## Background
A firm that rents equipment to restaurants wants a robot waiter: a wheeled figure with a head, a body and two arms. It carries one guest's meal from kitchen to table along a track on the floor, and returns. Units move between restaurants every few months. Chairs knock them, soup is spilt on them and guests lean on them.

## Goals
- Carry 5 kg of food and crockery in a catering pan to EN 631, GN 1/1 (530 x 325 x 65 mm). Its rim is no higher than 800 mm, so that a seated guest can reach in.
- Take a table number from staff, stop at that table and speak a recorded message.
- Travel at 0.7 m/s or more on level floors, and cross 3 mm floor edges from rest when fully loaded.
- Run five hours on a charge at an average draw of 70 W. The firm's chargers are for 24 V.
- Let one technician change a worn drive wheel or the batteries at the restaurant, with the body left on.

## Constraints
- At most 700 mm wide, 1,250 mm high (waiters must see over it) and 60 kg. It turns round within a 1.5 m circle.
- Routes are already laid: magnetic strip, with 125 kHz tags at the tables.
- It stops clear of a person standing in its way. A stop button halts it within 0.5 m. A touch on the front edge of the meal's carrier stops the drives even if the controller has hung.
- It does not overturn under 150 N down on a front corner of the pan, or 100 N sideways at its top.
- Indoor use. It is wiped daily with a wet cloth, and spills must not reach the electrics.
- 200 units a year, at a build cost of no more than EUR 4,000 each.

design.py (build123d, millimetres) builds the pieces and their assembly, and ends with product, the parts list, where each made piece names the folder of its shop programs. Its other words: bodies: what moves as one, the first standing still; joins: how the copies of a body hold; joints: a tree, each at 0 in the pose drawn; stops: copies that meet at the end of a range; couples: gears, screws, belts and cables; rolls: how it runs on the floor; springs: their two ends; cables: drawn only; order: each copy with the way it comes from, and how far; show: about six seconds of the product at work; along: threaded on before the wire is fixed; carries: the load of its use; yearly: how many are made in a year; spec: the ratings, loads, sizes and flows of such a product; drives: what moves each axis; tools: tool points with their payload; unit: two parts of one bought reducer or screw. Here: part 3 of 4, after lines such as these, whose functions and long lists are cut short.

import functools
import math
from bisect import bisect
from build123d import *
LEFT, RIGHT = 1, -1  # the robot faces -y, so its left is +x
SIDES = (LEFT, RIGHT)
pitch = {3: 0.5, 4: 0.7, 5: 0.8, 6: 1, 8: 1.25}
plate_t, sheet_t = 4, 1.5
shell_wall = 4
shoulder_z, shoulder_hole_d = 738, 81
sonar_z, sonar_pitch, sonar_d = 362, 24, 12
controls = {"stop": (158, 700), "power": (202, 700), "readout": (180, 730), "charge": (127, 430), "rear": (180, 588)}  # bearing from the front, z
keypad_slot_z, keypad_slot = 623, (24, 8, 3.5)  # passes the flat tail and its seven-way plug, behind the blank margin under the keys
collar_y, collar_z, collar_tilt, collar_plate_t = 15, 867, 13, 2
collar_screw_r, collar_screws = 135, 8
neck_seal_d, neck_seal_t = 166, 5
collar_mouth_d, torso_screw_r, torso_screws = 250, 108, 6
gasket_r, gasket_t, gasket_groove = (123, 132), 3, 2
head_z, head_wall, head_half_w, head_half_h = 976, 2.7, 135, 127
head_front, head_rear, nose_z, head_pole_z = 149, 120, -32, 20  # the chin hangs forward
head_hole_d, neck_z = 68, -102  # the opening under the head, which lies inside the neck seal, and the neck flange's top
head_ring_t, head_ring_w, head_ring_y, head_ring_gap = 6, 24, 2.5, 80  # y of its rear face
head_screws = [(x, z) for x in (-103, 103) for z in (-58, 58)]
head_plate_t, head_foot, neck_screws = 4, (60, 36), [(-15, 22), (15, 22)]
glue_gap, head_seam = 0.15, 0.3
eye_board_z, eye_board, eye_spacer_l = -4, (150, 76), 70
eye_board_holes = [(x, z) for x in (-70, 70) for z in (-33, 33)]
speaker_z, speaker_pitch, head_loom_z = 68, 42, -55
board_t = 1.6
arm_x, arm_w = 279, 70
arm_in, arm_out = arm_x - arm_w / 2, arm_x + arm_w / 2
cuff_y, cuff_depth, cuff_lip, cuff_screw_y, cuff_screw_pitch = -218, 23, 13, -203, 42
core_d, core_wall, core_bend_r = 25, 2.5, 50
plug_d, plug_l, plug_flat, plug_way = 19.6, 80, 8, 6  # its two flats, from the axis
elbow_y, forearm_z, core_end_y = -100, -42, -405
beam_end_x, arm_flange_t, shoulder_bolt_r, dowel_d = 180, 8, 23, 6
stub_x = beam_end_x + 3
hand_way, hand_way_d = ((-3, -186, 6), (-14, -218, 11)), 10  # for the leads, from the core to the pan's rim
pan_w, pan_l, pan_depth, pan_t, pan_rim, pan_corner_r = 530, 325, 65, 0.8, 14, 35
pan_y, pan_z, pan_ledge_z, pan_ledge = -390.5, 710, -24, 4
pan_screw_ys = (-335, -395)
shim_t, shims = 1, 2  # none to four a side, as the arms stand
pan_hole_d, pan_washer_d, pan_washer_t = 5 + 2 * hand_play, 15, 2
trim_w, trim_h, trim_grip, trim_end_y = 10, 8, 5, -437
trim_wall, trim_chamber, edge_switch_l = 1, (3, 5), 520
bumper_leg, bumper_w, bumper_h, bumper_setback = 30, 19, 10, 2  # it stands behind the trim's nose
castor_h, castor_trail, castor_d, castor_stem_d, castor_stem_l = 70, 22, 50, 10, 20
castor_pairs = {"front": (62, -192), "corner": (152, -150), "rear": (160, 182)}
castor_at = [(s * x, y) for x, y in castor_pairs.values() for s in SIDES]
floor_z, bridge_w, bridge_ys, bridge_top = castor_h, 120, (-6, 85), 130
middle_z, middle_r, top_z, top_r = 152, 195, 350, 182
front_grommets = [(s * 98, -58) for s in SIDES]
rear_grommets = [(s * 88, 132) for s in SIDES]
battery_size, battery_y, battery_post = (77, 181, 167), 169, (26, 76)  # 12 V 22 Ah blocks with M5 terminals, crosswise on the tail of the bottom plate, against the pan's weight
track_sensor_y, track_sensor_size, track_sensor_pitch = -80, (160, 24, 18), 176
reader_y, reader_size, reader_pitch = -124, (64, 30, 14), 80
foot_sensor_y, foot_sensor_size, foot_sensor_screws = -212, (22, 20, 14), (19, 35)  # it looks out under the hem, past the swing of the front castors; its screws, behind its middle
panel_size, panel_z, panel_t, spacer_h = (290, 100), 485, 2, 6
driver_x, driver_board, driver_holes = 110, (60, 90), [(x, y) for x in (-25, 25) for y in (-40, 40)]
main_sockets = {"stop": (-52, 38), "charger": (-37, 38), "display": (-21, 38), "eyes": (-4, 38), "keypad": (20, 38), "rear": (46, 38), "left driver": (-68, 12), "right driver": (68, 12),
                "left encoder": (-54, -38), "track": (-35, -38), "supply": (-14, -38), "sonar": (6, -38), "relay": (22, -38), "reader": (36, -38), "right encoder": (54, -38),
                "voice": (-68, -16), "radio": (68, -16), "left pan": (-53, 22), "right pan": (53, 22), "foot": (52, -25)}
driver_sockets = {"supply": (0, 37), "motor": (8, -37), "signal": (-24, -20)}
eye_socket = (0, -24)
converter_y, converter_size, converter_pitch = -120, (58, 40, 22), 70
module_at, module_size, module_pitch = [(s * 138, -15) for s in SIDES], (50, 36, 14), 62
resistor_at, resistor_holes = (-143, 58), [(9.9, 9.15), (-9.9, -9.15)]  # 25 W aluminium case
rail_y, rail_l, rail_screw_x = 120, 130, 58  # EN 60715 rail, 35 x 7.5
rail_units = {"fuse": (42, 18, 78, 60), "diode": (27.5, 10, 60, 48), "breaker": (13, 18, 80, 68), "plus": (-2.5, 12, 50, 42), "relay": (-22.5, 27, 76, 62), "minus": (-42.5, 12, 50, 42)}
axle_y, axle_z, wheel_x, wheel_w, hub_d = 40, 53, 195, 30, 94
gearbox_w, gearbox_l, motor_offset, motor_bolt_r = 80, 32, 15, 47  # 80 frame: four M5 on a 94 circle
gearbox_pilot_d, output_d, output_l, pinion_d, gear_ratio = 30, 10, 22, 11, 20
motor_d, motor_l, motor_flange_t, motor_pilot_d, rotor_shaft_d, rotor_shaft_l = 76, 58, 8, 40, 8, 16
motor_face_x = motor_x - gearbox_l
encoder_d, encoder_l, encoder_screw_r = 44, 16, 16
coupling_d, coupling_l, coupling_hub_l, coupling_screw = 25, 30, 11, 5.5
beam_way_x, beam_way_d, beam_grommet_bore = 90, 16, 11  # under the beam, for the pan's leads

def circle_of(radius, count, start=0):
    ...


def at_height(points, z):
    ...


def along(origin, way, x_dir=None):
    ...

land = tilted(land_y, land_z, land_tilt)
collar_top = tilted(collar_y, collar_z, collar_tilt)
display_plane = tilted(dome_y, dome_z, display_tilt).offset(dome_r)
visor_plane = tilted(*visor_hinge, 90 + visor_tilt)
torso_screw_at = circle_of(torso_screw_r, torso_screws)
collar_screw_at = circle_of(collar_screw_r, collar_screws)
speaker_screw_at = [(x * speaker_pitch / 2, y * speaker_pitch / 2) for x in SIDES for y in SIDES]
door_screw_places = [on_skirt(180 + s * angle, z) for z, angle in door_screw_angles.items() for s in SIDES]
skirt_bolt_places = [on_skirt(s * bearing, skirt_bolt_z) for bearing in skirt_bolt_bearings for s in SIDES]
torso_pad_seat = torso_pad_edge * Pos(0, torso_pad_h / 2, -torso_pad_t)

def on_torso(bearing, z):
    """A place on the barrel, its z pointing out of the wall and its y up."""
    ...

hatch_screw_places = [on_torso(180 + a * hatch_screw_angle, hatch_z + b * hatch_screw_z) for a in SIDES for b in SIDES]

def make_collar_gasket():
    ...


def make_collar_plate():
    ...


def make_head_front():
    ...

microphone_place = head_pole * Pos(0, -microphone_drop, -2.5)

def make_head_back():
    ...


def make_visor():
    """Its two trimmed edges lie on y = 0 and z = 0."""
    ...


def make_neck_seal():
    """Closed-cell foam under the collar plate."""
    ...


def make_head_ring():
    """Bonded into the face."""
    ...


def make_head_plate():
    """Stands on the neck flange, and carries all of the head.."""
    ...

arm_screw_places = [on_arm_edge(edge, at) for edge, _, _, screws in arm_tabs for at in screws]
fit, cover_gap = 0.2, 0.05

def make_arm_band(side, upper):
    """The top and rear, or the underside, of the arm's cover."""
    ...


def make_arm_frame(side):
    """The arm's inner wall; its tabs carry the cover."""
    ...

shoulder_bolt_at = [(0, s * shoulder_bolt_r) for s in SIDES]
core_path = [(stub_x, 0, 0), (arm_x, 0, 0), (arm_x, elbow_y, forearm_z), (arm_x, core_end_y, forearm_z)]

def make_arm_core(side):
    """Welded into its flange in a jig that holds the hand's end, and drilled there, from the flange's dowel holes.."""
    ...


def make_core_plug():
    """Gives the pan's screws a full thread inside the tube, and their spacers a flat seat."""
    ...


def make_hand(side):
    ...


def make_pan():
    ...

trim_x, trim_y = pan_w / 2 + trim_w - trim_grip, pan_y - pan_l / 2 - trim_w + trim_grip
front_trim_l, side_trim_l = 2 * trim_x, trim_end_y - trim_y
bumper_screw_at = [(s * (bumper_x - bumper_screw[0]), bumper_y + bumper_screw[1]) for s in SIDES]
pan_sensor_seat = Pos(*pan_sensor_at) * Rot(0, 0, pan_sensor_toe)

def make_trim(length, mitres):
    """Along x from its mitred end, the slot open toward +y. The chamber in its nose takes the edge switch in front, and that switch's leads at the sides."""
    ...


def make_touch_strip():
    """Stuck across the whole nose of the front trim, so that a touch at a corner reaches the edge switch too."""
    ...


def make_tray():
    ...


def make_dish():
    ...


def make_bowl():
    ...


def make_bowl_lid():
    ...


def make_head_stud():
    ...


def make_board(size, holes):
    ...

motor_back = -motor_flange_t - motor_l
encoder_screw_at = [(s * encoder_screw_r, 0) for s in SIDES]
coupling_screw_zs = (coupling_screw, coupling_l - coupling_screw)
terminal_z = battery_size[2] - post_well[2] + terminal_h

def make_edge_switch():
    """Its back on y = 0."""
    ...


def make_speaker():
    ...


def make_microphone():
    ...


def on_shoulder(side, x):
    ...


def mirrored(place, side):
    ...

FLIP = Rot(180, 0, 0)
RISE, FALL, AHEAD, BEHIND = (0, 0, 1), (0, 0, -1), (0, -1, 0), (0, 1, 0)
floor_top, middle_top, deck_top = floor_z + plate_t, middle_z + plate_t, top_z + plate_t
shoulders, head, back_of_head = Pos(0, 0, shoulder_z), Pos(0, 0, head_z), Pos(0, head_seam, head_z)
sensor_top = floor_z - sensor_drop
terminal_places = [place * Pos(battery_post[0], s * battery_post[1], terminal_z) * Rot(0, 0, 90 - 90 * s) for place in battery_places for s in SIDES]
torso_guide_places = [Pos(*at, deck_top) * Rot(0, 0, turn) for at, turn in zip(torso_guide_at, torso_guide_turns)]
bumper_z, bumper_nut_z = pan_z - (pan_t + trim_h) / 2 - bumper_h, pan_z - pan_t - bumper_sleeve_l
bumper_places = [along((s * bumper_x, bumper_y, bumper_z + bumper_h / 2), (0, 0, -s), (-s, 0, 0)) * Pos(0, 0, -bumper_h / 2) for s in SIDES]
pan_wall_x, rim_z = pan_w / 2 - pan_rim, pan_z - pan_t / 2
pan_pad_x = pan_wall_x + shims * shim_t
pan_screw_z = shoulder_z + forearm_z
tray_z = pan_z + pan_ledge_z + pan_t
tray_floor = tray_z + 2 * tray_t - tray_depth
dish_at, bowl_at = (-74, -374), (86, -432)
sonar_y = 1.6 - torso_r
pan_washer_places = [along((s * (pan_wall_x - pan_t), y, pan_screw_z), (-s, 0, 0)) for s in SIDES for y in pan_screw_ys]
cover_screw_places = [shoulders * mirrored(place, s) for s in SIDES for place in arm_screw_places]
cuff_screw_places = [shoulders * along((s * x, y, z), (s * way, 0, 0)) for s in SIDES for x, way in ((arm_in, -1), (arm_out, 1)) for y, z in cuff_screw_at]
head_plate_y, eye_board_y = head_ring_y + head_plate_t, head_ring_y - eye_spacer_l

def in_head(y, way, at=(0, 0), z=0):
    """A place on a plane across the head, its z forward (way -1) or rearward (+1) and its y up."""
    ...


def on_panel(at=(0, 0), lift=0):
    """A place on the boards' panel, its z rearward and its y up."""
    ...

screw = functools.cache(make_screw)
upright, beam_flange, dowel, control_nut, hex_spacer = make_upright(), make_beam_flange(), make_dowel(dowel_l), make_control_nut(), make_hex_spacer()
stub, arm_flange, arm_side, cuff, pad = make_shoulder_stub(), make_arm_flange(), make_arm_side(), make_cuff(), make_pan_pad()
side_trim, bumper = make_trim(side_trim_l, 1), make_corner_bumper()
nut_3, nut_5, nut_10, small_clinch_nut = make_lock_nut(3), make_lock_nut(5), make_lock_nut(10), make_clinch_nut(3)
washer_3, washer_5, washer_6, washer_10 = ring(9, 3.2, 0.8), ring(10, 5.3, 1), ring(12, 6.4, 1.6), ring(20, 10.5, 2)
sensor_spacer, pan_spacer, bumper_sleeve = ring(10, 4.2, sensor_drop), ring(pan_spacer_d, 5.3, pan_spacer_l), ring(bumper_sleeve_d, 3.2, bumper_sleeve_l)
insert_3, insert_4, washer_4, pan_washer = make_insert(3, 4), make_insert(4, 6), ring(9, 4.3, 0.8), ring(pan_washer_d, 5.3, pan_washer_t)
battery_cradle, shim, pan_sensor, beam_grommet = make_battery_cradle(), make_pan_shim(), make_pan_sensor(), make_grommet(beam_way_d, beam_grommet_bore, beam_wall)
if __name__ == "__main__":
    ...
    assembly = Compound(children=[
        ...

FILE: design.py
        land.offset(gasket_groove - gasket_t).location * make_collar_gasket(),  # Collar gasket-1
        *[land.location * place * washer_5 for place in at_height(torso_screw_at, shell_wall)],  # Torso washer
        *[land.location * place * screw(5, 16) for place in at_height(torso_screw_at, shell_wall + 1)],  # Torso screw
        *[collar_top.location * place * insert_3 for place in at_height(collar_screw_at, -collar_plate_t)],  # Collar insert
        collar_top.offset(-collar_plate_t).location * make_collar_plate(),  # Collar plate-1
        collar_top.offset(-collar_plate_t - neck_seal_t).location * make_neck_seal(),  # Neck seal-1
        *[collar_top.location * place * screw(3, 6, True) for place in at_height(collar_screw_at, 0)],  # Collar screw
        head * make_head_plate(),  # Head plate-1
        *[head * place * screw(5, 10) for place in at_height(neck_screws, neck_z + head_plate_t)],  # Neck screw
        *[in_head(head_ring_y, -1, at, eye_board_z) * hex_spacer for at in eye_board_holes],  # Eye spacer
        in_head(eye_board_y, -1, z=eye_board_z) * make_board(eye_board, eye_board_holes),  # Eye board-1
        *[in_head(y, way, at, eye_board_z) * screw(3, 8) for y, way in ((head_plate_y, 1), (eye_board_y - board_t, -1)) for at in eye_board_holes],  # Eye board screw
        in_head(head_ring_y, -1, z=speaker_z) * make_speaker(),  # Speaker-1
        *[in_head(head_ring_y - 2, -1, at, speaker_z) * screw(3, 6, True) for at in speaker_screw_at],  # Speaker screw
        in_head(head_plate_y, 1, z=head_pole_z) * make_head_stud(),  # Head stud-1
        *[in_head(y, way, z=head_pole_z) * screw(5, 12, True) for y, way in ((head_ring_y, -1), (head_seam + head_rear, 1))],  # Stud screw
        head * make_head_front(),  # Head front-1
        head * visor_plane.location * make_visor(),  # Visor-1
        in_head(head_ring_y, -1) * make_head_ring(),  # Head ring-1
        *[in_head(head_ring_y, 1, at) * insert_4 for at in head_screws],  # Head insert
        *[in_head(head_plate_y, 1, at) * screw(4, 10) for at in head_screws],  # Head screw
        back_of_head * make_head_back(),  # Head back-1
        back_of_head * microphone_place * make_microphone(),  # Microphone-1
        *[on_shoulder(s, stub_x) * stub for s in SIDES],  # Shoulder stub
        *[on_shoulder(s, beam_end_x) * arm_flange for s in SIDES],  # Arm flange
        *[on_shoulder(s, beam_end_x + arm_flange_t) * Pos(*at) * screw(8, 20) for s in SIDES for at in shoulder_bolt_at],  # Shoulder screw
        shoulders * make_arm_core(LEFT),  # Left arm core-1
        shoulders * make_arm_core(RIGHT),  # Right arm core-1
        *[along((s * arm_x, core_end_y + (1 - s) * plug_l / 2, pan_screw_z), (0, s, 0), (-s, 0, 0)) * make_core_plug() for s in SIDES],  # Core plug
        shoulders * make_arm_frame(LEFT),  # Left arm frame-1
        shoulders * make_arm_frame(RIGHT),  # Right arm frame-1
        shoulders * make_arm_band(LEFT, True),  # Left arm top-1
        shoulders * make_arm_band(RIGHT, True),  # Right arm top-1
        shoulders * make_arm_band(LEFT, False),  # Left arm bottom-1
        shoulders * make_arm_band(RIGHT, False),  # Right arm bottom-1
        *[shoulders * Plane.YZ.offset(x).location * arm_side for x in (arm_out - sheet_t, -arm_out)],  # Arm side
        *[along((s * arm_x, cuff_y, pan_screw_z), (0, 1, 0), (1, 0, 0)) * cuff for s in SIDES],  # Cuff
        *[place * screw(3, 6, True) for place in cover_screw_places],  # Arm screw
        *[place * screw(3, 6, True) for place in cuff_screw_places],  # Cuff screw

        *[place * Pos(0, 0, -2 * sheet_t - cover_gap) * FLIP * small_clinch_nut for place in cover_screw_places + cuff_screw_places],  # Arm nut
        Pos(arm_x, cuff_y, pan_screw_z) * make_hand(LEFT),  # Left hand-1
        Pos(-arm_x, cuff_y, pan_screw_z) * make_hand(RIGHT),  # Right hand-1
        *[along((s * pan_pad_x, sum(pan_screw_ys) / 2, pan_screw_z), (s, 0, 0), (0, 1, 0)) * pad for s in SIDES],  # Pan pad
        *[along((s * pan_pad_x, y, pan_screw_z), (s, 0, 0)) * pan_spacer for s in SIDES for y in pan_screw_ys],  # Pan spacer
        Pos(0, pan_y, pan_z) * make_pan(),  # Pan-1
        *[along((s * (pan_wall_x + k * shim_t), sum(pan_screw_ys) / 2, pan_screw_z), (s, 0, 0), (0, 1, 0)) * shim for s in SIDES for k in range(shims)],  # Pan shim
        *[place * pan_washer for place in pan_washer_places],  # Pan washer
        *[place * Pos(0, 0, pan_washer_t) * screw(5, 35, True) for place in pan_washer_places],  # Pan screw
        Pos(-trim_x, trim_y, rim_z) * make_trim(front_trim_l, 2),  # Front trim-1
        Pos(0, trim_y + trim_wall + trim_chamber[0], rim_z) * make_edge_switch(),  # Edge switch-1
        Pos(0, trim_y, rim_z) * make_touch_strip(),  # Touch strip-1
        *[along((s * trim_x, trim_y, rim_z), (0, 0, s), (0, 1, 0)) * side_trim for s in SIDES],  # Side trim
        *[place * bumper for place in bumper_places],  # Corner bumper
        *[place * pan_sensor_seat * pan_sensor for place in bumper_places],  # Pan sensor
        *[place * screw(3, 20, True) for place in at_height(bumper_screw_at, pan_z)],  # Bumper screw
        *[place * bumper_sleeve for place in at_height(bumper_screw_at, bumper_nut_z)],  # Bumper sleeve
        *[place * FLIP * washer_3 for place in at_height(bumper_screw_at, bumper_nut_z)],  # Bumper washer
        *[place * FLIP * nut_3 for place in at_height(bumper_screw_at, bumper_nut_z - 0.8)],  # Bumper nut
        Pos(0, pan_y, tray_z) * make_tray(),  # Tray-1
        Pos(*dish_at, tray_floor) * make_dish(),  # Dish-1
        Pos(*bowl_at, tray_floor) * make_bowl(),  # Bowl-1
        Pos(*bowl_at, tray_floor + 68) * make_bowl_lid(),  # Bowl lid-1
    ])


# ---------------------------------------------------------------- product
SILVER, RED, ZINC, BLACK, ALU = "#b6bbc6 paint", "#701026 paint", "zinc steel", "black rubber", "aluminium"
STEEL, SHEET_ALU, BAR_ALU, FREE_STEEL = "mild steel S235", "aluminium 5052-H32", "aluminium 6061-T6", "free-cutting steel 11SMnPb30"
MOTOR, GEARBOX = "DC motor 24 V 40 W 3000 rpm, 80 flange", "spur gearbox 20:1, 80 frame"
CASTOR = "swivel castor 50 mm with PU wheel and M10 x 20 stem, 50 kg"


def made(name, material, finish, **words):
    return {name: {"folder": name.lower().replace(" ", "_"), "material": material, "finish": finish, **words}}


def unit(name, bought, finish, grams, material="ABS", **words):
    return {name: {"bought": bought, "finish": finish, "grams": grams, "material": material, **words}}


def thread(d, start, end, male=False, lead=None):
    return {"male": male, "d": d, "pitch": lead or pitch[d], "from": list(start), "to": list(end)}


def copies(name, first, last=None):
    return [f"{name}-{k}" for k in range(first, (last or first) + 1)]


def share(name, side, count=1):
    """The copies of a piece on one side."""
    first = 1 if side == LEFT else count + 1
    return copies(name, first, first + count - 1)


def one(name, side):
    return share(name, side)[0]


def put(names, way=None, travel=None, **words):
    step = {"put": [names] if isinstance(names, str) else names, **words}
    return step | ({"from": list(way), "travel": travel} if way else {})


def group(name, *steps):
    return {"group": name, "steps": list(steps)}


def normal(place):
    return tuple(Plane(place).z_dir)


def opposite(way):
    return tuple(-v for v in way)


word = {LEFT: "left", RIGHT: "right"}
Word = {LEFT: "Left", RIGHT: "Right"}
castor_names = [f"{end} {word[s]}" for end in castor_pairs for s in SIDES]


def drive_steps(s):
    """The whole unit goes up from beneath, and comes out that way for a new tyre: three screws, and the shells stay on."""
    out, inward = (s, 0, 0), (-s, 0, 0)
    bushes, outer, inner = share("Bush", s, 2), share("Bearing outer ring", s, 2), share("Bearing inner ring", s, 2)
    return [
        group(f"{word[s]} motor", put([one("Motor case", s), one("Motor rotor", s)]), put(one("Encoder", s), inward, 20), put(share("Encoder screw", s, 2), inward, 25)),
        group(f"{word[s]} gearbox", put([one("Gearbox case", s), one("Gearbox input", s), one("Gearbox output", s)])),
        group(f"{word[s]} spindle", put(one("Wheel shaft", s)), put([outer[0], inner[0]], inward, 30), put([outer[1], inner[1]], out, 40)),
        group(f"{word[s]} wheel", put(one("Wheel hub", s)), put(one("Tyre", s), in_place="poured")),
        group(f"{word[s]} drive", put(f"{Word[s]} cradle-1"), put(f"{Word[s]} bearing wall-1", FALL, 20), put(one("Spring seat", s), RISE, 10), put(bushes[0], out, 10), put(bushes[1], inward, 10),
              put(f"@{word[s]} gearbox", inward, 30), put(f"@{word[s]} motor", inward, 30), put(share("Motor screw", s, 4), inward, 60), put(share("Motor nut", s, 4), out, 15),
              put(one("Coupling", s), out, 70),
              put(one("Bearing housing", s), out, 30), put(f"@{word[s]} spindle", out, 50), put(one("Bearing cover", s), out, 30), put(share("Housing screw", s, 4), out, 15),
              put(share("Coupling screw", s, 2), FALL, 15), put(one("Key", s), FALL, 10),
              put(f"@{word[s]} wheel", out, 30), put(one("Hub washer", s), out, 20), put(one("Hub screw", s), out, 25),
              put(one("Support", s), RISE, 40), put(one("Pivot pin", s), out, 80), put(one("Pivot clip", s), FALL, 20), put(one("Spring", s), RISE, 10)),
        put(f"@{word[s]} drive", FALL, 150), put(share("Support screw", s, 2), FALL, 40),
        put(one("Buffer", s), FALL, 100), put(one("Stop washer", s), FALL, 100), put(one("Stop screw", s), FALL, 100),
    ]


def tab_nuts(s):
    return share("Arm nut", s, len(arm_screw_places))


def cuff_nuts(s):
    first = len(cover_screw_places) + (1 if s == LEFT else 5)
    return copies("Arm nut", first, first + 3)


def arm_steps(s):
    out, inward, ahead = (s, 0, 0), (-s, 0, 0), (0, -1, 0)
    arm_screws, cuff_screws = share("Arm screw", s, len(arm_screw_places)), share("Cuff screw", s, 4)
    return [
        group(f"{word[s]} arm frame", put(f"{Word[s]} arm frame-1"), *[put(name, opposite(normal(mirrored(place, s))), 5) for name, place in zip(tab_nuts(s), arm_screw_places)]),
        group(f"{word[s]} arm", put(one("Shoulder stub", s)), put(one("Arm flange", s), inward, 10), put(f"@{word[s]} arm frame", out, 10), put(f"{Word[s]} arm core-1", out, 90)),
        put(f"@{word[s]} arm", out, 40), put(share("Shoulder screw", s, 2), out, 100), put(one("Core plug", s), ahead, 90),
        group(f"{word[s]} cuff", put(one("Cuff", s)), put(cuff_nuts(s)[:2], out, 5), put(cuff_nuts(s)[2:], inward, 5)),
        put(f"@{word[s]} cuff", ahead, 230), put(cuff_screws[:2], inward, 10),
        group(f"{word[s]} arm cover", put(one("Arm side", s)), put(f"{Word[s]} arm top-1", inward, 10), put(f"{Word[s]} arm bottom-1", inward, 10)),
        put(f"@{word[s]} arm cover", out, 80), put(cuff_screws[2:], out, 10),
        *[put(name, normal(mirrored(place, s)), 10) for name, place in zip(arm_screws, arm_screw_places)],
        put(f"{Word[s]} hand-1", ahead, 200), put(one("Pan pad", s), inward, 10), put(share("Pan spacer", s, 2), inward, 25),
    ]


control_names = ["Stop button-1", "Power switch-1", "Battery readout-1", "Charge socket-1", "Rear sensor-1"]
control_ways = [normal(on_torso(*at)) for at in controls.values()]
rail_names = ["Terminal block-2", "Relay-1", "Terminal block-1", "Breaker-1", "Charge diode-1", "Fuse holder-1"]
skirt_bracket_names = copies("Front skirt bracket", 1, 2) + copies("Rear skirt bracket", 1, 2)
skirt_bolt_ways = [normal(place) for place in skirt_bolt_places]
order = [
    put("Bottom plate-1"), put(copies("Support nut", 1, 4), RISE, 10), put(copies("Support dowel", 1, 4), FALL, 10), put(copies("Grommet", 8, 9), RISE, 10),
    put(copies("Lower pillar", 1, 6), RISE, 20), put(copies("Bottom plate screw", 1, 6), FALL, 20),
    *[step for k, name in enumerate(castor_names, 1) for step in (group(f"{name} castor", put([f"Castor stem-{k}", f"Castor fork-{k}", f"Castor wheel-{k}"])), put(f"@{name} castor", FALL, 25))],
    *[put(copies(name, 1, len(castor_at)), RISE, 20) for name in ("Castor washer", "Castor nut")],
    put(copies("Battery cradle", 1, 2), RISE, 20), put(copies("Battery cradle screw", 1, 4), RISE, 20),
    put(copies("Sensor spacer", 1, 6), FALL, 10), put(["Track sensor-1", "Tag reader-1", "Foot sensor-1"], FALL, 20), put(copies("Sensor screw", 1, 6), FALL, 45),
    group("middle deck", put("Middle deck-1"), put(copies("Clinch nut", 9, 10), FALL, 10),
          put(copies("Upper pillar", 1, 4), RISE, 20), put(copies("Upper pillar screw", 1, 4), FALL, 20), put(copies("Grommet", 1, 2), RISE, 10),
          put(copies("Spring guide", 1, 2), FALL, 10), put(copies("Guide screw", 1, 2), RISE, 20), put(copies("Buffer", 3, 4), FALL, 30)),
    put("@middle deck", RISE, 60), put(copies("Middle deck screw", 1, 6), RISE, 20),
    group("front clamp", put("Battery clamp-1"), put("Clamp pad-1", BEHIND, 50)), put("@front clamp", RISE, 20), put(copies("Clamp screw", 1, 2), RISE, 20),
    group("top deck", put("Top deck-1"), put(copies("Clinch nut", 1, 8), FALL, 10), put(copies("Grommet", 3, 6), RISE, 10),
          put("Rail-1", RISE, 10), put(copies("Rail screw", 1, 2), RISE, 15), *[put(name, RISE, 20) for name in rail_names],
          put(["Converter-1", "Voice module-1", "Radio-1", "Braking resistor-1"], RISE, 20),
          put(copies("Converter screw", 1, 2) + copies("Module screw", 1, 4) + copies("Resistor screw", 1, 2), RISE, 20)),
    put("@top deck", RISE, 30), put(copies("Top deck screw", 1, 4), RISE, 20),
    group("column", put("Column foot-1"), put(copies("Upright", 1, 4), RISE, 20), put("Shoulder beam-1", RISE, 40), *[put(one("Beam flange", s), (s, 0, 0), 20) for s in SIDES],
          put("Neck post-1", RISE, 20), put("Neck plate-1", RISE, 60), put("Neck flange-1", RISE, 20), put("Board panel-1", BEHIND, 20), *[put(share("Dowel", s, 2), (s, 0, 0), 20) for s in SIDES]),
    put("@column", RISE, 30), put(copies("Foot screw", 1, 4), RISE, 20), put("Neck liner-1", RISE, 160), put(copies("Beam grommet", 1, 2), FALL, 10),
    put(copies("Board spacer", 1, 12), BEHIND, 10), put(["Main board-1", *copies("Driver board", 1, 2)], BEHIND, 20), put(copies("Board screw", 1, 12), BEHIND, 20),
    *[group(f"skirt bracket {k}", put(name), put(f"Bracket nut-{k}", RISE, 10), put(f"Skirt pad-{k}", way, 10)) for k, (name, way) in enumerate(zip(skirt_bracket_names, skirt_bolt_ways), 1)],
    group("skirt", put("Skirt-1"), put("Waist seal-1", in_place="wound"), *[put(name, normal(place), 10) for name, place in zip(copies("Door insert", 1, 4), door_screw_places)],
          *[step for k, way in enumerate(skirt_bolt_ways, 1)
            for step in (put(f"@skirt bracket {k}", opposite(way), 20), put(f"Skirt washer-{k}", way, 10), put(f"Skirt bolt-{k}", way, 25), put(f"Skirt nut-{k}", opposite(way), 60))]),
    put("@skirt", RISE, 830), put(copies("Bracket washer", 1, 4), FALL, 10), put(copies("Skirt screw", 1, 4), FALL, 20),
    *drive_steps(LEFT), *drive_steps(RIGHT),
    *[step for k, place in enumerate(torso_guide_places, 1)
      for step in (group(f"torso guide {k}", put(f"Torso guide-{k}"), put(f"Torso pad-{k}", normal(place * torso_pad_seat), 10)), put(f"@torso guide {k}", RISE, 20))],
    put(copies("Torso guide washer", 1, 4), RISE, 10), put(copies("Torso guide screw", 1, 4), RISE, 20),
    group("torso", put("Torso-1"), put("Chest display-1", opposite(display_plane.z_dir), 20), put("Sonar-1", (0, 1, 0), 20), put("Keypad-1", (0, 1, 0), 10),
          *[put(name, way, 45) for name, way in zip(control_names, control_ways)],
          *[put(name, opposite(way), 40) for name, way in zip(copies("Panel nut", 1, 5), control_ways)],
          *[put(name, normal(place), 10) for name, place in zip(copies("Hatch insert", 1, 4), hatch_screw_places)]),
    put("@torso", RISE, 600),
    group("collar", put("Collar-1"), put(copies("Collar insert", 1, collar_screws), collar_top.z_dir, 10), put("Collar gasket-1", opposite(land.z_dir), 10)),
    put("@collar", RISE, 70), *[put(copies(name, 1, torso_screws), land.z_dir, 20) for name in ("Torso washer", "Torso screw")],
    group("collar plate", put("Collar plate-1"), put("Neck seal-1", opposite(collar_top.z_dir), 10)),
    put("@collar plate", RISE, 40), put(copies("Collar screw", 1, collar_screws), collar_top.z_dir, 10),
    group("head plate", put("Head plate-1"), put(["Speaker-1", "Grommet-7", *copies("Eye spacer", 1, 4)], AHEAD, 20), put("Head stud-1", BEHIND, 20), put(copies("Eye board screw", 1, 4), BEHIND, 15),
          put([*copies("Speaker screw", 1, 4), "Stud screw-1"], AHEAD, 30), put("Eye board-1", AHEAD, 20), put(copies("Eye board screw", 5, 8), AHEAD, 15)),
    put("@head plate", RISE, 40), put(copies("Neck screw", 1, 2), RISE, 20),
    group("face", put("Head front-1"), put("Head ring-1", BEHIND, 20), put(copies("Head insert", 1, 4), BEHIND, 10), put("Visor-1", (0, -1, 0.4), 30)),
    put("@face", (0, -1, 0.15), 180), put(copies("Head screw", 1, 4), BEHIND, 15),
    group("back of head", put("Head back-1"), put("Microphone-1", opposite(normal(microphone_place)), 130)),
    put("@back of head", path=[[0, 2.5, 0], [0, 4, 2.5], [0, 120, 100]]), put("Stud screw-2", BEHIND, 20),
    *arm_steps(LEFT), *arm_steps(RIGHT),
    put("Pan-1", AHEAD, 230), *[put(name, FALL, 30) for name in copies("Pan shim", 1, 2 * shims)],
    *[put(share(name, s, 2), (-s, 0, 0), 50) for s in SIDES for name in ("Pan washer", "Pan screw")],
    group("front trim", put("Front trim-1"), put("Edge switch-1", (1, 0, 0), front_trim_l), put("Touch strip-1", AHEAD, 10)),
    *[put(one("Side trim", s), (s, 0, 0), 15) for s in SIDES], put("@front trim", AHEAD, 15),
    *[step for s in SIDES for step in (group(f"{word[s]} bumper", put(one("Corner bumper", s)), put(one("Pan sensor", s), RISE, 15)), put(f"@{word[s]} bumper", FALL, 15))],
    put(copies("Bumper screw", 1, 2), RISE, 25), *[put(copies(name, 1, 2), FALL, 20) for name in ("Bumper sleeve", "Bumper washer", "Bumper nut")],
    *[group(f"{end} battery", put(f"Battery-{k}"), *[put("Battery fuse-1", RISE, 10)] * (k == 1), *[put(copies(name, 2 * k - 1, 2 * k), RISE, 20) for name in ("Terminal screw", "Terminal boot")])
      for k, end in ((1, "front"), (2, "rear"))],
    put("@front battery", BEHIND, 200), put("@rear battery", BEHIND, 120),
    group("rear clamp", put("Rear battery clamp-1"), put("Clamp pad-2", AHEAD, 50)), put("@rear clamp", BEHIND, 80),
    *[put(copies(name, 1, 2), FALL, 20) for name in ("Rear clamp washer", "Rear clamp screw")],
    group("door", put("Battery door-1"), put("Door seal-1", AHEAD, 40)), group("hatch", put("Hatch-1"), put("Hatch seal-1", AHEAD, 70), put("Vent hood-1", BEHIND, 20)),
    put("@door", BEHIND, 20), *[put(name, normal(place), 10) for name, place in zip(copies("Door screw", 1, 4), door_screw_places)],
    put("@hatch", BEHIND, 20), *[put(name, normal(place), 10) for name, place in zip(copies("Hatch screw", 1, 4), hatch_screw_places)],
    put("Tray-1", RISE, 60), put(["Dish-1", "Bowl-1"], RISE, 60), put("Bowl lid-1", RISE, 20),
]


def cable(d, colour, *points):
    """Points are (place, direction), on the frame unless a body is named first."""
    return {"d": d, "finish": f"{colour} rubber", "through": [[p[0] if len(p) == 3 else "frame", list(p[-2]), list(p[-1])] for p in points]}


def backward(points):
    return [(*p[:-1], opposite(p[-1])) for p in points[::-1]]


def over(start, end, height):
    """Up out of one place, across, and down into another."""
    a, b = Vector(start), Vector(end)
    return [(start, RISE), (((a.X + b.X) / 2, (a.Y + b.Y) / 2, height), Vector(b.X - a.X, b.Y - a.Y).normalized()), (end, FALL)]


def slot(grommet, k, z):
    """One of the six cable places in a grommet."""
    u, v = circle_of(7, 6)[k]
    return (grommet[0] + math.copysign(1, grommet[0]) * u, grommet[1] + v, z)


def down_through(grommet, k, z):
    return [(slot(grommet, k, z + 8), FALL), (slot(grommet, k, z - 4), FALL)]


def socket(name, shift=0):
    return (on_panel(main_sockets[name], spacer_h + board_t) * Pos(shift, 0, 0)).position


def driver_socket(side, name, pole=0):
    return (on_panel(driver_sockets[name], spacer_h + board_t) * Pos(-side * driver_x + 2.5 * pole, 0, 0)).position


def terminal(name, end, shift=0):
    x, _, length, height = rail_units[name]
    return (x + shift, rail_y + end * 0.4 * length, deck_top + 4 + 0.65 * height)


def downward(start, reach=22):
    """Out of a board's socket, and down past the panel's edge."""
    return [(start, BEHIND), ((start.X, start.Y + reach, min(start.Z - reach, panel_z - 55)), FALL)]


def upward(start, reach=22):
    return [(start, BEHIND), (start + (0, reach, reach), RISE)]


def to_grommet(start, grommet, k, height):
    """From a board forward beside the column, and down through both decks."""
    x = math.copysign(max(abs(start.X), 78), grommet[0])
    return [*downward(start), ((x, 30, height), AHEAD), *down_through(grommet, k, top_z), *down_through(grommet, k, middle_z)]


def from_rail(start, grommet, k, height):
    return [(start, RISE), *over((*start[:2], rail_clear_z), slot(grommet, k, top_z + 8), height), (slot(grommet, k, top_z - 4), FALL)]


def into_control(name, shift=0, rising=True):
    place = Plane(on_torso(*controls[name]) * Pos(shift, 0, -36))
    corner = place.origin - place.z_dir * 25 + Vector(0, 0, -25 if rising else 25)
    return [(corner, RISE if rising else FALL), (place.origin, place.z_dir)]


def to_control(start, name, shift=0):
    return [(start, RISE), *into_control(name, shift)]


def to_charge_socket(start, shift, height):
    end = into_control("charge", shift, rising=False)
    return [(start, RISE), *over((*start[:2], rail_clear_z), end[0][0], height), end[1]]


def through_the_column(x, height):
    """Forward under the panel, between the uprights."""
    return [((x, 55, height), AHEAD), ((x, -45, height), AHEAD)]


def up_the_neck(x, y):
    """Through the beam and the post, and out in front of the head plate."""
    return [((x, y, 690), RISE), ((x, y, head_z + neck_z + 4), RISE)]


def from_voice(shift, x, y):
    start = Vector(voice_socket) + (0, shift, 0)
    return [(start, RISE), ((start.X / 2 + x, y - 55, 500), (-start.X / 100, 0.2, 1)), *up_the_neck(x, y)]


def battery_lead(k):
    """Out of a terminal's boot, and over the lid."""
    place = Plane(terminal_places[k])
    return [(place.from_local_coords((0, -5, 2)), place.z_dir * 0.4 - place.y_dir), (place.from_local_coords((0, -28, 9)), -place.y_dir)]


def drive_cables(s):
    front, cradle = front_grommets[SIDES.index(s)], f"{word[s]} cradle"
    motor_z = axle_z + motor_offset
    feeds = [cable(3, colour, (start, RISE), ((start[0] + s * 25, 105, height), (s, 0, 0.6)), (driver_socket(s, "supply", pole), AHEAD))
             for colour, start, height, pole in (("red", terminal("relay", 1, 6 * s), 490, -1), ("black", terminal("minus", 1, 2 * s), 480, 1))]
    return [
        *feeds,
        cable(6, "grey", *to_grommet(driver_socket(s, "motor"), front, 0, 400), ((s * 78, -15, 122), (-s * 0.4, 1, 0)), ((s * 69, 18, 126), BEHIND), (cradle, (s * 69, axle_y, motor_z + motor_d / 2), FALL)),
        cable(4, "grey", *to_grommet(socket(f"{word[s]} encoder"), front, 2, 392), ((s * 80, -15, 112), BEHIND), ((s * 50, 22, 116), (-s, 0.3, 0)),
              (cradle, (s * (motor_face_x + motor_back - encoder_l / 2), axle_y, motor_z + encoder_d / 2 + 8), FALL)),
        cable(4, "grey", (socket(f"{word[s]} driver"), BEHIND), ((s * 90, 85, panel_z - 4), (s, 0, -0.8)), (driver_socket(s, "signal"), AHEAD)),
    ]


def up_the_arm(s, shift):
    """From the main board into the beam, through the core, over its plug and out of the hand. shift: beside the middle of that way."""
    shoulder, elbow = Vector(core_path[1]), Vector(core_path[2])
    slope, mouth = (elbow - shoulder).normalized(), Vector(hand_way[1]) - hand_way[0]
    over_plug, in_hand = plug_way + 1.6, Vector(arm_x, cuff_y, forearm_z) + hand_way[0] + mouth / 2
    points = [((beam_way_x, shift, -45), RISE), ((beam_way_x, shift, -14), RISE), ((beam_way_x + 20, shift, 0), (1, 0, 0)), ((arm_x - core_bend_r, shift, 0), (1, 0, 0)),
              (shoulder + slope * core_bend_r + (shift, 0, 0), slope), ((arm_x + shift, elbow_y - 20, forearm_z), AHEAD),
              *[((arm_x + shift, y, forearm_z + over_plug), AHEAD) for y in (core_end_y + plug_l + 4, core_end_y + 2)], (in_hand + (shift, 0, 0), mouth.normalized())]
    return [*upward(socket(f"{word[s]} pan", 2 * shift)), *[((s * x, y, shoulder_z + z), (s * u, v, w)) for (x, y, z), (u, v, w) in points]]


def pan_cables(s):
    """The sensor's lead is tied under the rim; the edge switch's flat one lies in the side trim."""
    inset, under_rim, sensor = trim_wall + trim_chamber[0] / 2, pan_z - pan_t - 1.6, (bumper_places[SIDES.index(s)] * pan_sensor_seat * Pos(1.5, 5, 0)).position
    return [
        cable(2.5, "black", *up_the_arm(s, -1.2), ((s * (trim_x - 7), trim_end_y - 2, under_rim - 4), (-s * 0.4, -1, 0)), ((s * (trim_x - 14), trim_end_y - 40, under_rim), AHEAD),
              ((s * (trim_x - 14), sensor.Y + 12, under_rim), AHEAD), ((sensor.X, sensor.Y, bumper_z + bumper_h), (0, -1, -0.5))),
        cable(1, "black", *up_the_arm(s, 1.2), *[((s * (trim_x - inset), y, rim_z), AHEAD) for y in (trim_end_y, trim_y + inset + 4)],
              *[((s * x, trim_y + inset, rim_z), (-s, 0, 0)) for x in (trim_x - inset - 4, edge_switch_l / 2)]),
    ]


rail_clear_z = 418
voice_socket, radio_socket = ((x, y, deck_top + module_size[2] + 5) for x, y in module_at)
converter_top = deck_top + converter_size[2] + 5
display_socket = display_plane.offset(-17.7)
keypad_tail = Plane(on_torso(180, keypad_slot_z))
fuse_end = (terminal_places[0] * Pos(0, -52, 8)).position
pair = (("red", 1), ("black", -1))
# Rails. 24 V: two 12 V 22 Ah batteries in series, 23 A fuse on the plus terminal (2.5 mm2), 10 A breaker, power switch, plus and minus blocks (1.5 mm2).
#   Neither pole is tied to the frame, and each terminal has a boot.
#   24 V drive: plus block, 30 A relay, both driver boards (1.5 mm2 in screw plugs). Each reports its motor's current, which the controller holds to 2.4 A, and to 5 A for a second
#   while it brakes, or climbs a floor's edge with all sensors clear: 177 N of thrust, for edges to 4 mm. A dead short at full speed is 14 A, and the bridges bear 32. A longer stall stops both wheels.
#   12 V 3 A: converter (1 mm2, JST VH) to the main board's 1.5 A fuse, and on to track sensor, tag reader, foot and rear sensors, voice module, eye board and relay coil; 0.9 A in all.
#   The main board reads the pack and sends the robot home at 23 V; the converter cuts out at 21 V.
#   5 V 0.5 A: regulator on the main board, for the controller, encoders, sonar, pan sensors, radio, display and keypad; 0.35 A in all.
# Motors: driver board, 2 x 1.5 mm2. Drivers, encoders, sensors, display, keypad and eyes: one lead of 0.2 mm2 cores each to the main board's socket of that name.
# Pan sensors and both ends of the edge switch (0.08 mm2): through the arms to the pan sockets; these leads get their plugs once they are threaded.
# It slows for anything within 1 m of the pan's edge, and stops at 0.5 m: the pan sensors cover pan and hands from 0.25 m on, the sonar legs, and the foot sensor the floor ahead of the hem.
# The drives also stop if the track is lost, or if the rear sensor sees anything while it backs. A touch on the front trim, or a broken lead, drops the relay without the controller.
# Speaker and microphone: voice module. Stop button (0.5 mm2): in series with the relay's coil, so it cuts the drive rail and leaves the logic on.
# At rest the relay lays the drive rail on the 2.7 ohm resistor: the motors brake through the drivers' diodes at 2.8 A, and stop in about 0.3 m.
# Charge socket: through a blocking diode and a 5 A fuse to the breaker, so it is dead without a charger; the charger's plug grounds its third pole, which holds the relay out.
# Battery readout: across the blocks (1 mm2). There is no holding brake and no fan: the route is a level floor.
# Leads of several cores are drawn as one cable, without their plugs, ties and the slack that lets the batteries and drive units out
cables = [
    cable(3.5, "red", *battery_lead(1), ((34, battery_y, 250), BEHIND), *backward(battery_lead(2))),
    cable(3.5, "red", *from_rail(terminal("breaker", -1), rear_grommets[0], 0, 450), ((55, 140, 280), (-1, 0.2, -0.7)), (fuse_end, (-1, 0, 0))),
    cable(3.5, "black", *from_rail(terminal("minus", 1), rear_grommets[1], 0, 445), ((-62, 150, 300), (1, 0.6, -0.6)), ((-28, 176, 268), FALL), *backward(battery_lead(3))),
    cable(3, "red", *to_control(terminal("breaker", 1, -3), "power", -4)),
    cable(3, "red", *to_control(terminal("plus", 1, -2), "power", 4)),
    cable(3, "red", *over(terminal("plus", -1), terminal("relay", -1, -3), 425)),
    cable(3, "red", *over(terminal("breaker", 1, 3), terminal("fuse", 1), 425)),
    cable(3, "red", *over(terminal("fuse", -1, 5), terminal("diode", -1), 420)),
    cable(3, "red", *to_charge_socket(terminal("diode", 1), -4, 480)),
    cable(3, "black", *to_charge_socket(terminal("minus", 1, 3), 4, 490)),
    cable(2, "grey", (socket("charger"), BEHIND), *into_control("charge", rising=False)),
    cable(2.5, "red", *to_control(terminal("plus", 1, 2), "readout", -4)),
    cable(2.5, "black", *to_control(terminal("minus", 1, -2), "readout", 4)),
    *[cable(3, colour, (start, RISE), ((start[0] - 45, start[1] - 8, height), (-1, -0.2, 0)), ((resistor_at[0], resistor_at[1] + end * 24.5, deck_top + 8.4), FALL))
      for colour, start, end, height in (("red", terminal("relay", -1, -9), -1, 425), ("black", terminal("minus", 1, -4), 1, 420))],
    *[cable(2.5, colour, (start, RISE), ((start[0], start[1] - 14, 412), AHEAD), *through_the_column(shift, 410), ((shift, converter_y, converter_top), FALL))
      for colour, start, shift in (("red", terminal("plus", -1, 3), -3), ("black", terminal("minus", -1, -3), -8))],
    cable(5, "grey", *downward(socket("supply")), *through_the_column(12, 410)[1:], ((6, converter_y, converter_top), FALL)),
    cable(2.5, "red", (terminal("plus", -1, -3), RISE), (socket("supply", 4), AHEAD)),
    *drive_cables(LEFT), *drive_cables(RIGHT),
    cable(4, "grey", *to_grommet(socket("track"), front_grommets[0], 4, 384), ((50, -72, 115), (-1, -0.2, -0.2)), ((0, track_sensor_y, floor_top + 6), FALL), ((0, track_sensor_y, sensor_top + 5), FALL)),
    cable(4, "grey", *to_grommet(socket("reader"), front_grommets[1], 4, 384), ((-50, -100, 115), (1, -0.7, -0.2)), ((0, reader_y, floor_top + 6), FALL), ((0, reader_y, sensor_top + 5), FALL)),
    cable(3, "grey", *to_grommet(socket("foot"), front_grommets[1], 3, 376), ((-48, -104, 124), (1, -0.7, -0.2)), ((-7, reader_y - 4, floor_top + 6), FALL), ((-7, reader_y - 4, floor_z - 3), FALL),
          ((-9, reader_y - 24, 57), AHEAD), ((-9, foot_sensor_y + 16, 57), AHEAD), ((-2, foot_sensor_y, sensor_top + 5), FALL)),
    *pan_cables(LEFT), *pan_cables(RIGHT),
    cable(3, "grey", *downward(socket("radio")), ((-110, 30, 412), (-0.6, -1, 0)), (radio_socket, FALL)),
    cable(4, "grey", *downward(socket("voice")), ((110, 30, 412), (0.6, -1, 0)), (voice_socket, FALL)),
    cable(3, "grey", *downward(socket("sonar")), *through_the_column(-16, 404)[1:], ((-8, -150, 400), AHEAD), ((0, -175, 380), (0, -0.2, -1)), ((0, sonar_y + 11.5, sonar_z), AHEAD)),
    cable(3, "grey", *upward(socket("display")), ((18, 10, 600), (0, -1, 0.6)), ((5, -115, 700), (0, -0.5, 1)), (display_socket.origin, display_socket.z_dir)),
    cable(1, "grey", (socket("keypad"), BEHIND), (keypad_tail.origin - keypad_tail.z_dir * 30, keypad_tail.z_dir), (keypad_tail.origin, keypad_tail.z_dir)),
    cable(4, "yellow", *upward(socket("stop")), *into_control("stop")),
    cable(3, "grey", (socket("rear"), BEHIND), *into_control("rear")),
    cable(3, "yellow", (socket("relay"), BEHIND), (terminal("relay", -1, 8), FALL)),
    cable(3, "grey", *upward(socket("eyes")), *up_the_neck(-3, -4.5), ((eye_socket[0], -40, head_z + eye_board_z + eye_socket[1] - 5), (0, -1, 0.5)), ((eye_socket[0], eye_board_y, head_z + eye_board_z + eye_socket[1]), AHEAD)),
    *[cable(1.5, colour, *from_voice(3 * s - 5, 1.5 + s, -5), ((12 + 3 * s, -22, head_z), RISE), ((3 * s, head_ring_y - 19, head_z + speaker_z), BEHIND)) for colour, s in pair],
    *[cable(1.5, colour, *from_voice(3 * s + 5, 5 + s, -2), ((3 * s, -10, head_z + head_loom_z - 10), (0, 0.3, 1)), ((3 * s, head_plate_y, head_z + head_loom_z), BEHIND),
            ((back_of_head * microphone_place * Pos(2 * s, 0, -9.5)).position, normal(microphone_place))) for colour, s in pair],
]

fasteners = {
    "ISO7380 M8x16": ["Bottom plate screw", "Middle deck screw", "Upper pillar screw", "Top deck screw"], "ISO7380 M6x12": ["Stop screw", "Guide screw"],
    "ISO7380 M5x35": ["Pan screw"], "ISO7380 M5x20": ["Skirt bolt"], "ISO7380 M5x12": ["Stud screw"], "ISO7380 M5x8": ["Terminal screw"], "ISO7380 M4x8": ["Door screw"],
    "ISO7380 M4x6": ["Rail screw", "Hatch screw", "Battery cradle screw", "Rear clamp screw"], "ISO7380 M3x20": ["Bumper screw"], "ISO7380 M3x6": ["Collar screw", "Arm screw", "Cuff screw", "Speaker screw", "Resistor screw"],
    "ISO4762 M8x20": ["Shoulder screw"], "ISO4762 M6x16": ["Support screw", "Skirt screw", "Torso guide screw"], "ISO4762 M6x12": ["Foot screw", "Clamp screw"],
    "ISO4762 M5x55": ["Motor screw"], "ISO4762 M5x16": ["Torso screw"], "ISO4762 M5x10": ["Neck screw"],
    "ISO4762 M4x40": ["Sensor screw"], "ISO4762 M4x12": ["Hub screw"], "ISO4762 M4x10": ["Housing screw", "Head screw"], "ISO4762 M4x8": ["Converter screw"],
    "ISO4762 M3x16": ["Encoder screw"], "ISO4762 M3x12": ["Board screw"], "ISO4762 M3x8": ["Module screw", "Eye board screw"], "ISO4026 M4x6": ["Coupling screw"],
    "INSERT M3x4": ["Collar insert"], "INSERT M4x6": ["Hatch insert", "Door insert", "Head insert"], "CLINCH M6": ["Clinch nut", "Support nut", "Bracket nut"], "CLINCH M3": ["Arm nut"],
    "ISO7040 M10": ["Castor nut"], "ISO7040 M5": ["Motor nut", "Skirt nut"], "ISO10511 M3": ["Bumper nut"],
    "ISO7089 M10": ["Castor washer"], "ISO7089 M6": ["Bracket washer", "Torso guide washer"], "ISO7089 M5": ["Skirt washer", "Torso washer"], "ISO7089 M4": ["Rear clamp washer"],
    "ISO2338 6x16": ["Dowel"], "ISO2338 6x8": ["Support dowel"], "DIN6799 8": ["Pivot clip"], "BEARING 6001": ["Bearing outer ring", "Bearing inner ring"],
}
# The sensors' screws are stainless because that is not magnetic
screw_finishes = dict.fromkeys(("Collar screw", "Arm screw", "Cuff screw", "Pan screw", "Hatch screw", "Door screw", "Stud screw", "Sensor screw"), "stainless steel")
screw_finishes |= {"Skirt bolt": RED, "Skirt washer": RED, "Bumper screw": "blackened steel"}
panel_thread = [thread(22, (0, 0, 0), (0, 0, -16), True, 1)]
wheel_speed = 150 * 6  # degrees a second at 150 rpm

product = {
    "name": "Restaurant waiter robot",
    "yearly": 200,
    "pieces": {
        **made("Skirt", "PA6", RED), **made("Torso", "PA6", SILVER), **made("Hatch", SHEET_ALU, SILVER), **made("Vent hood", "ABS", SILVER), **made("Battery door", "ABS", RED),
        **made("Front skirt bracket", STEEL, ZINC), **made("Rear skirt bracket", STEEL, ZINC), **made("Skirt pad", "rubber CR", BLACK),
        **made("Torso guide", STEEL, ZINC), **made("Torso pad", "rubber CR", BLACK), **made("Neck seal", "foam", "black foam"),
        **made("Collar", "PA6", SILVER), **made("Collar plate", SHEET_ALU, SILVER), **made("Collar gasket", "foam", "black foam"),
        **made("Head front", "ABS", SILVER, inside="black plastic"), **made("Head back", "ABS", SILVER, inside="black plastic"), **made("Visor", "acrylic", "#a00014 clear plastic"),
        **made("Head ring", "ABS", "black plastic"), **made("Head plate", SHEET_ALU, "black paint"), **made("Head stud", BAR_ALU, ALU),
        **made("Shoulder stub", STEEL, SILVER), **made("Arm flange", STEEL, SILVER), **made("Arm side", SHEET_ALU, SILVER), **made("Cuff", "steel DC01", SILVER), **made("Core plug", BAR_ALU, ALU),
        **{name: piece for s in SIDES for part, material, finish in (("arm core", STEEL, SILVER), ("arm frame", "steel DC01", SILVER), ("arm top", SHEET_ALU, SILVER),
                                                                     ("arm bottom", SHEET_ALU, SILVER), ("hand", "ABS", SILVER), ("cradle", STEEL, ZINC), ("bearing wall", STEEL, ZINC))
           for name, piece in made(f"{Word[s]} {part}", material, finish).items()},
        **made("Pan pad", "ABS", "black plastic"), **made("Pan shim", "stainless steel 304", "stainless steel"),
        **made("Front trim", "rubber EPDM", BLACK), **made("Touch strip", "ABS", "black plastic"), **made("Side trim", "rubber EPDM", BLACK), **made("Corner bumper", "rubber EPDM", BLACK),
        **made("Bottom plate", STEEL, "black paint"), **made("Middle deck", SHEET_ALU, ALU), **made("Top deck", SHEET_ALU, ALU),
        **made("Lower pillar", FREE_STEEL, ZINC), **made("Upper pillar", FREE_STEEL, ZINC),
        **made("Battery cradle", "steel DC01", ZINC), **made("Battery clamp", "steel DC01", ZINC), **made("Rear battery clamp", "steel DC01", ZINC), **made("Clamp pad", "foam", "black foam"),
        **made("Spring seat", STEEL, ZINC), **made("Support", STEEL, ZINC), **made("Pivot pin", "stainless steel 303", "stainless steel"), **made("Spring guide", FREE_STEEL, ZINC),
        **made("Spring", "spring steel", "blackened steel"), **made("Buffer", "rubber NR", BLACK),
        **made("Bearing housing", BAR_ALU, ALU), **made("Bearing cover", SHEET_ALU, ALU), **made("Wheel shaft", "steel C45", "blackened steel"),
        **made("Wheel hub", BAR_ALU, ALU), **made("Tyre", "TPU", "#3a3a3c plastic"), **made("Hub washer", STEEL, ZINC),
        **{name: piece for part in ("Column foot", "Upright", "Shoulder beam", "Beam flange", "Neck post", "Neck plate", "Neck flange", "Board panel") for name, piece in made(part, STEEL, "black paint").items()},
        **made("Main board", "FR4", "green plastic"), **made("Driver board", "FR4", "green plastic"), **made("Eye board", "FR4", "black plastic"),
        **{name: {"bought": size} | ({"finish": screw_finishes[name]} if name in screw_finishes else {}) for size, names in fasteners.items() for name in names},
        **unit("Motor case", MOTOR, "black paint", 960, STEEL, threads=[thread(3, (x, y, motor_back), (x, y, motor_back + 6)) for x, y in encoder_screw_at]),
        **unit("Motor rotor", MOTOR, "copper", 530, "steel C45"), **unit("Gearbox case", GEARBOX, "dark grey paint", 480, "aluminium A380"),
        **unit("Gearbox input", GEARBOX, "steel", 10, "steel C45"), **unit("Gearbox output", GEARBOX, "steel", 40, "steel C45"),
        **unit("Encoder", "incremental encoder 5 V, two channels, 100 lines, bore 8", "black plastic", 25),
        **unit("Coupling", "jaw coupling D25 L30, bores 10 and 12, 5 N m", ALU, 32, BAR_ALU, threads=[thread(4, (0, -coupling_d / 2, z), (0, -output_d / 2, z)) for z in coupling_screw_zs]),
        **unit("Key", "parallel key DIN 6885 A 4 x 4 x 18", "steel", 2, "steel C45"), **unit("Bush", "flanged sintered bronze bush 10 x 14 x 6", "bronze", 5, "sintered bronze"),
        **unit("Stop washer", "washer ISO 7093 M6", ZINC, 3, STEEL), **unit("Bumper washer", "washer ISO 7093 M3", ZINC, 0.4, STEEL),
        **unit("Pan washer", "thick washer DIN 7349 M5, stainless", "stainless steel", 2.4, "stainless steel 304"),

        **unit("Pan spacer", "stainless spacer 10 x 5.3 x 18", "stainless steel", 8, "stainless steel 304"), **unit("Bumper sleeve", "brass spacer 7 x 3.2 x 12", "brass", 3, "brass C360"),
        **unit("Sensor spacer", "nylon spacer 10 x 4.2 x 30", "white plastic", 2.2, "PA6"),
        **unit("Castor stem", CASTOR, ZINC, 85, STEEL, threads=[thread(castor_stem_d, (0, 0, 0), (0, 0, castor_stem_l), True, 1.5)]),
        **unit("Castor fork", CASTOR, ZINC, 105, STEEL), **unit("Castor wheel", CASTOR, "#3a3a3c plastic", 45, "TPU"),
        **unit("Neck liner", "soft PVC sleeving 18 x 15", "black plastic", 15, "PVC"), **unit("Board spacer", "nylon spacer 6 x 3.2 x 6", "white plastic", 0.2, "PA6"),
        **unit("Eye spacer", "brass hex spacer M3 x 70, tapped at both ends", "brass", 14, "brass C360", threads=[thread(3, (0, 0, z), (0, 0, z + 8)) for z in (0, eye_spacer_l - 8)]),
        **unit("Grommet", "cable grommet, bore 26, for a 32 hole", BLACK, 4, "rubber EPDM"), **unit("Beam grommet", "cable grommet, bore 11, for a 16 hole", BLACK, 1, "rubber EPDM"),
        **unit("Waist seal", "self-adhesive closed-cell sponge strip 12 x 4, grey, trimmed flush", "#b6bbc6 foam", 8, "foam"),
        **unit("Door seal", "self-adhesive closed-cell sponge tape 14 x 3, cut for the door", "black foam", 4, "foam"),
        **unit("Hatch seal", "self-adhesive closed-cell sponge tape 14 x 3, cut for the hatch", "black foam", 6, "foam"),
        **unit("Battery", "sealed lead-acid battery 12 V 22 Ah, 181 x 77 x 167", "#26262a plastic", 6500,
               threads=[thread(5, (battery_post[0], s * battery_post[1], terminal_z), (battery_post[0], s * battery_post[1], terminal_z - 10)) for s in SIDES]),
        **unit("Battery fuse", "bolt-on fuse 23 A 32 V with M5 lugs, in an insulating sleeve", "#c81e1e plastic", 12), **unit("Terminal boot", "insulating boot for an M5 battery terminal", BLACK, 3, "rubber EPDM"),
        **unit("Track sensor", "magnetic track sensor 12 V 0.6 W, with 0 to 10 V position, track-present output and two fork inputs", "#2a55a0 plastic", 160), **unit("Tag reader", "RFID reader 125 kHz 12 V 1 W", "black plastic", 45),
        **unit("Converter", "potted DC-DC converter 24 V to 12 V 3 A, with low-voltage cut-out", ALU, 95, BAR_ALU), **unit("Radio", "radio module 2.4 GHz 5 V 0.3 W", "#2a55a0 plastic", 30),
        **unit("Voice module", "voice player module 12 V with 3 W amplifier and microphone input", "black plastic", 35),
        **unit("Rail", "mounting rail EN 60715 35 x 7.5 x 130", ZINC, 45, "steel DC01"), **unit("Fuse holder", "rail fuse holder with 10 x 38 fuse, 5 A", "light grey plastic", 65),
        **unit("Charge diode", "rail diode module 10 A", "grey plastic", 25),
        **unit("Breaker", "DC circuit breaker, one pole, 10 A", "white plastic", 110), **unit("Relay", "rail power relay, coil 12 V 0.9 W, changeover contact 30 A", "#2a55a0 plastic", 90),
        **unit("Braking resistor", "wirewound resistor 2.7 ohm in an aluminium case, size HS25, loaded only while stopping", "#c9a23c paint", 14, BAR_ALU),
        **unit("Terminal block", "rail distribution block, 8 poles, 32 A", "grey plastic", 35),
        **unit("Stop button", "emergency stop button 22 mm, latching, normally closed, 40 head", "#c81e1e plastic", 55, threads=panel_thread),
        **unit("Power switch", "rotary power switch 22 mm, 24 V 16 A", "black plastic", 40, threads=panel_thread),
        **unit("Battery readout", "panel voltmeter 22 mm with red digits, 24 V 0.2 W", "#801018 plastic", 20, threads=panel_thread),
        **unit("Charge socket", "shrouded charging socket 22 mm, two poles of 10 A and an inhibit pole", "black plastic", 25, "PA6", threads=panel_thread),
        **unit("Rear sensor", "ultrasonic proximity sensor 22 mm, 12 V 0.3 W, switching output", "black plastic", 30, threads=panel_thread),
        **unit("Panel nut", "panel nut M22 x 1", "black plastic", 2, "PA6", threads=[thread(22, (0, 0, 0), (0, 0, -5), lead=1)]),
        **unit("Keypad", "self-adhesive membrane keypad, 3 x 4 keys, 70 x 92", "#30343c plastic", 9, "PET"),
        **unit("Chest display", "character LCD module 5 V 0.3 W with yellow-green backlight", "#a4d27a plastic", 45),
        **unit("Sonar", "ultrasonic range sensor 5 V 0.1 W with two 12 mm transducers", "black plastic", 12),
        **unit("Pan sensor", "potted time-of-flight sensor 5 V 0.3 W, 8 x 8 zones over 60 degrees each way, two switching outputs", "black plastic", 2),
        **unit("Foot sensor", "infrared area sensor 12 V 0.6 W, flat fan of 120 degrees, 0.9 m, switching output", "black plastic", 12),
        **unit("Edge switch", "ribbon switch 5 x 3 x 520, normally open, with a lead at each end", "black plastic", 10, "PVC"),
        **unit("Speaker", "loudspeaker 50 mm, 8 ohm 3 W", "black paint", 55, "steel DC01"), **unit("Microphone", "electret microphone capsule 9.7 mm", ALU, 1, BAR_ALU),
        **unit("Pan", "catering pan EN 631 GN 1/1-65, drilled", "stainless steel", 1350, "stainless steel 304"),
        **unit("Tray", "serving tray 446 x 292", "#45302f plastic", 270, "PP", prop=True), **unit("Dish", "melamine dish with three wells", "white plastic", 400, "melamine", prop=True),
        **unit("Bowl", "porcelain soup bowl 112", "white plastic", 280, "porcelain", prop=True), **unit("Bowl lid", "porcelain lid 103", "white plastic", 100, "porcelain", prop=True),
    },
    "bodies": {
        "frame": ["Bottom plate-1"],
        **{f"{word[s]} cradle": [f"{Word[s]} cradle-1", f"{Word[s]} bearing wall-1", *[one(name, s) for name in ("Spring seat", "Gearbox case", "Motor case", "Encoder", "Bearing housing", "Bearing cover")],
                                 *[c for name, n in (("Bush", 2), ("Encoder screw", 2), ("Motor screw", 4), ("Motor nut", 4), ("Bearing outer ring", 2), ("Housing screw", 4)) for c in share(name, s, n)]] for s in SIDES},
        **{f"{word[s]} wheel": [*[one(name, s) for name in ("Wheel shaft", "Gearbox output", "Coupling", "Key", "Wheel hub", "Tyre", "Hub washer", "Hub screw")],
                                *share("Coupling screw", s, 2), *share("Bearing inner ring", s, 2)] for s in SIDES},
        **{f"{word[s]} rotor": [one("Motor rotor", s), one("Gearbox input", s)] for s in SIDES},
        **{f"{name} fork": [f"Castor fork-{k}"] for k, name in enumerate(castor_names, 1)},
        **{f"{name} roller": [f"Castor wheel-{k}"] for k, name in enumerate(castor_names, 1)},
    },
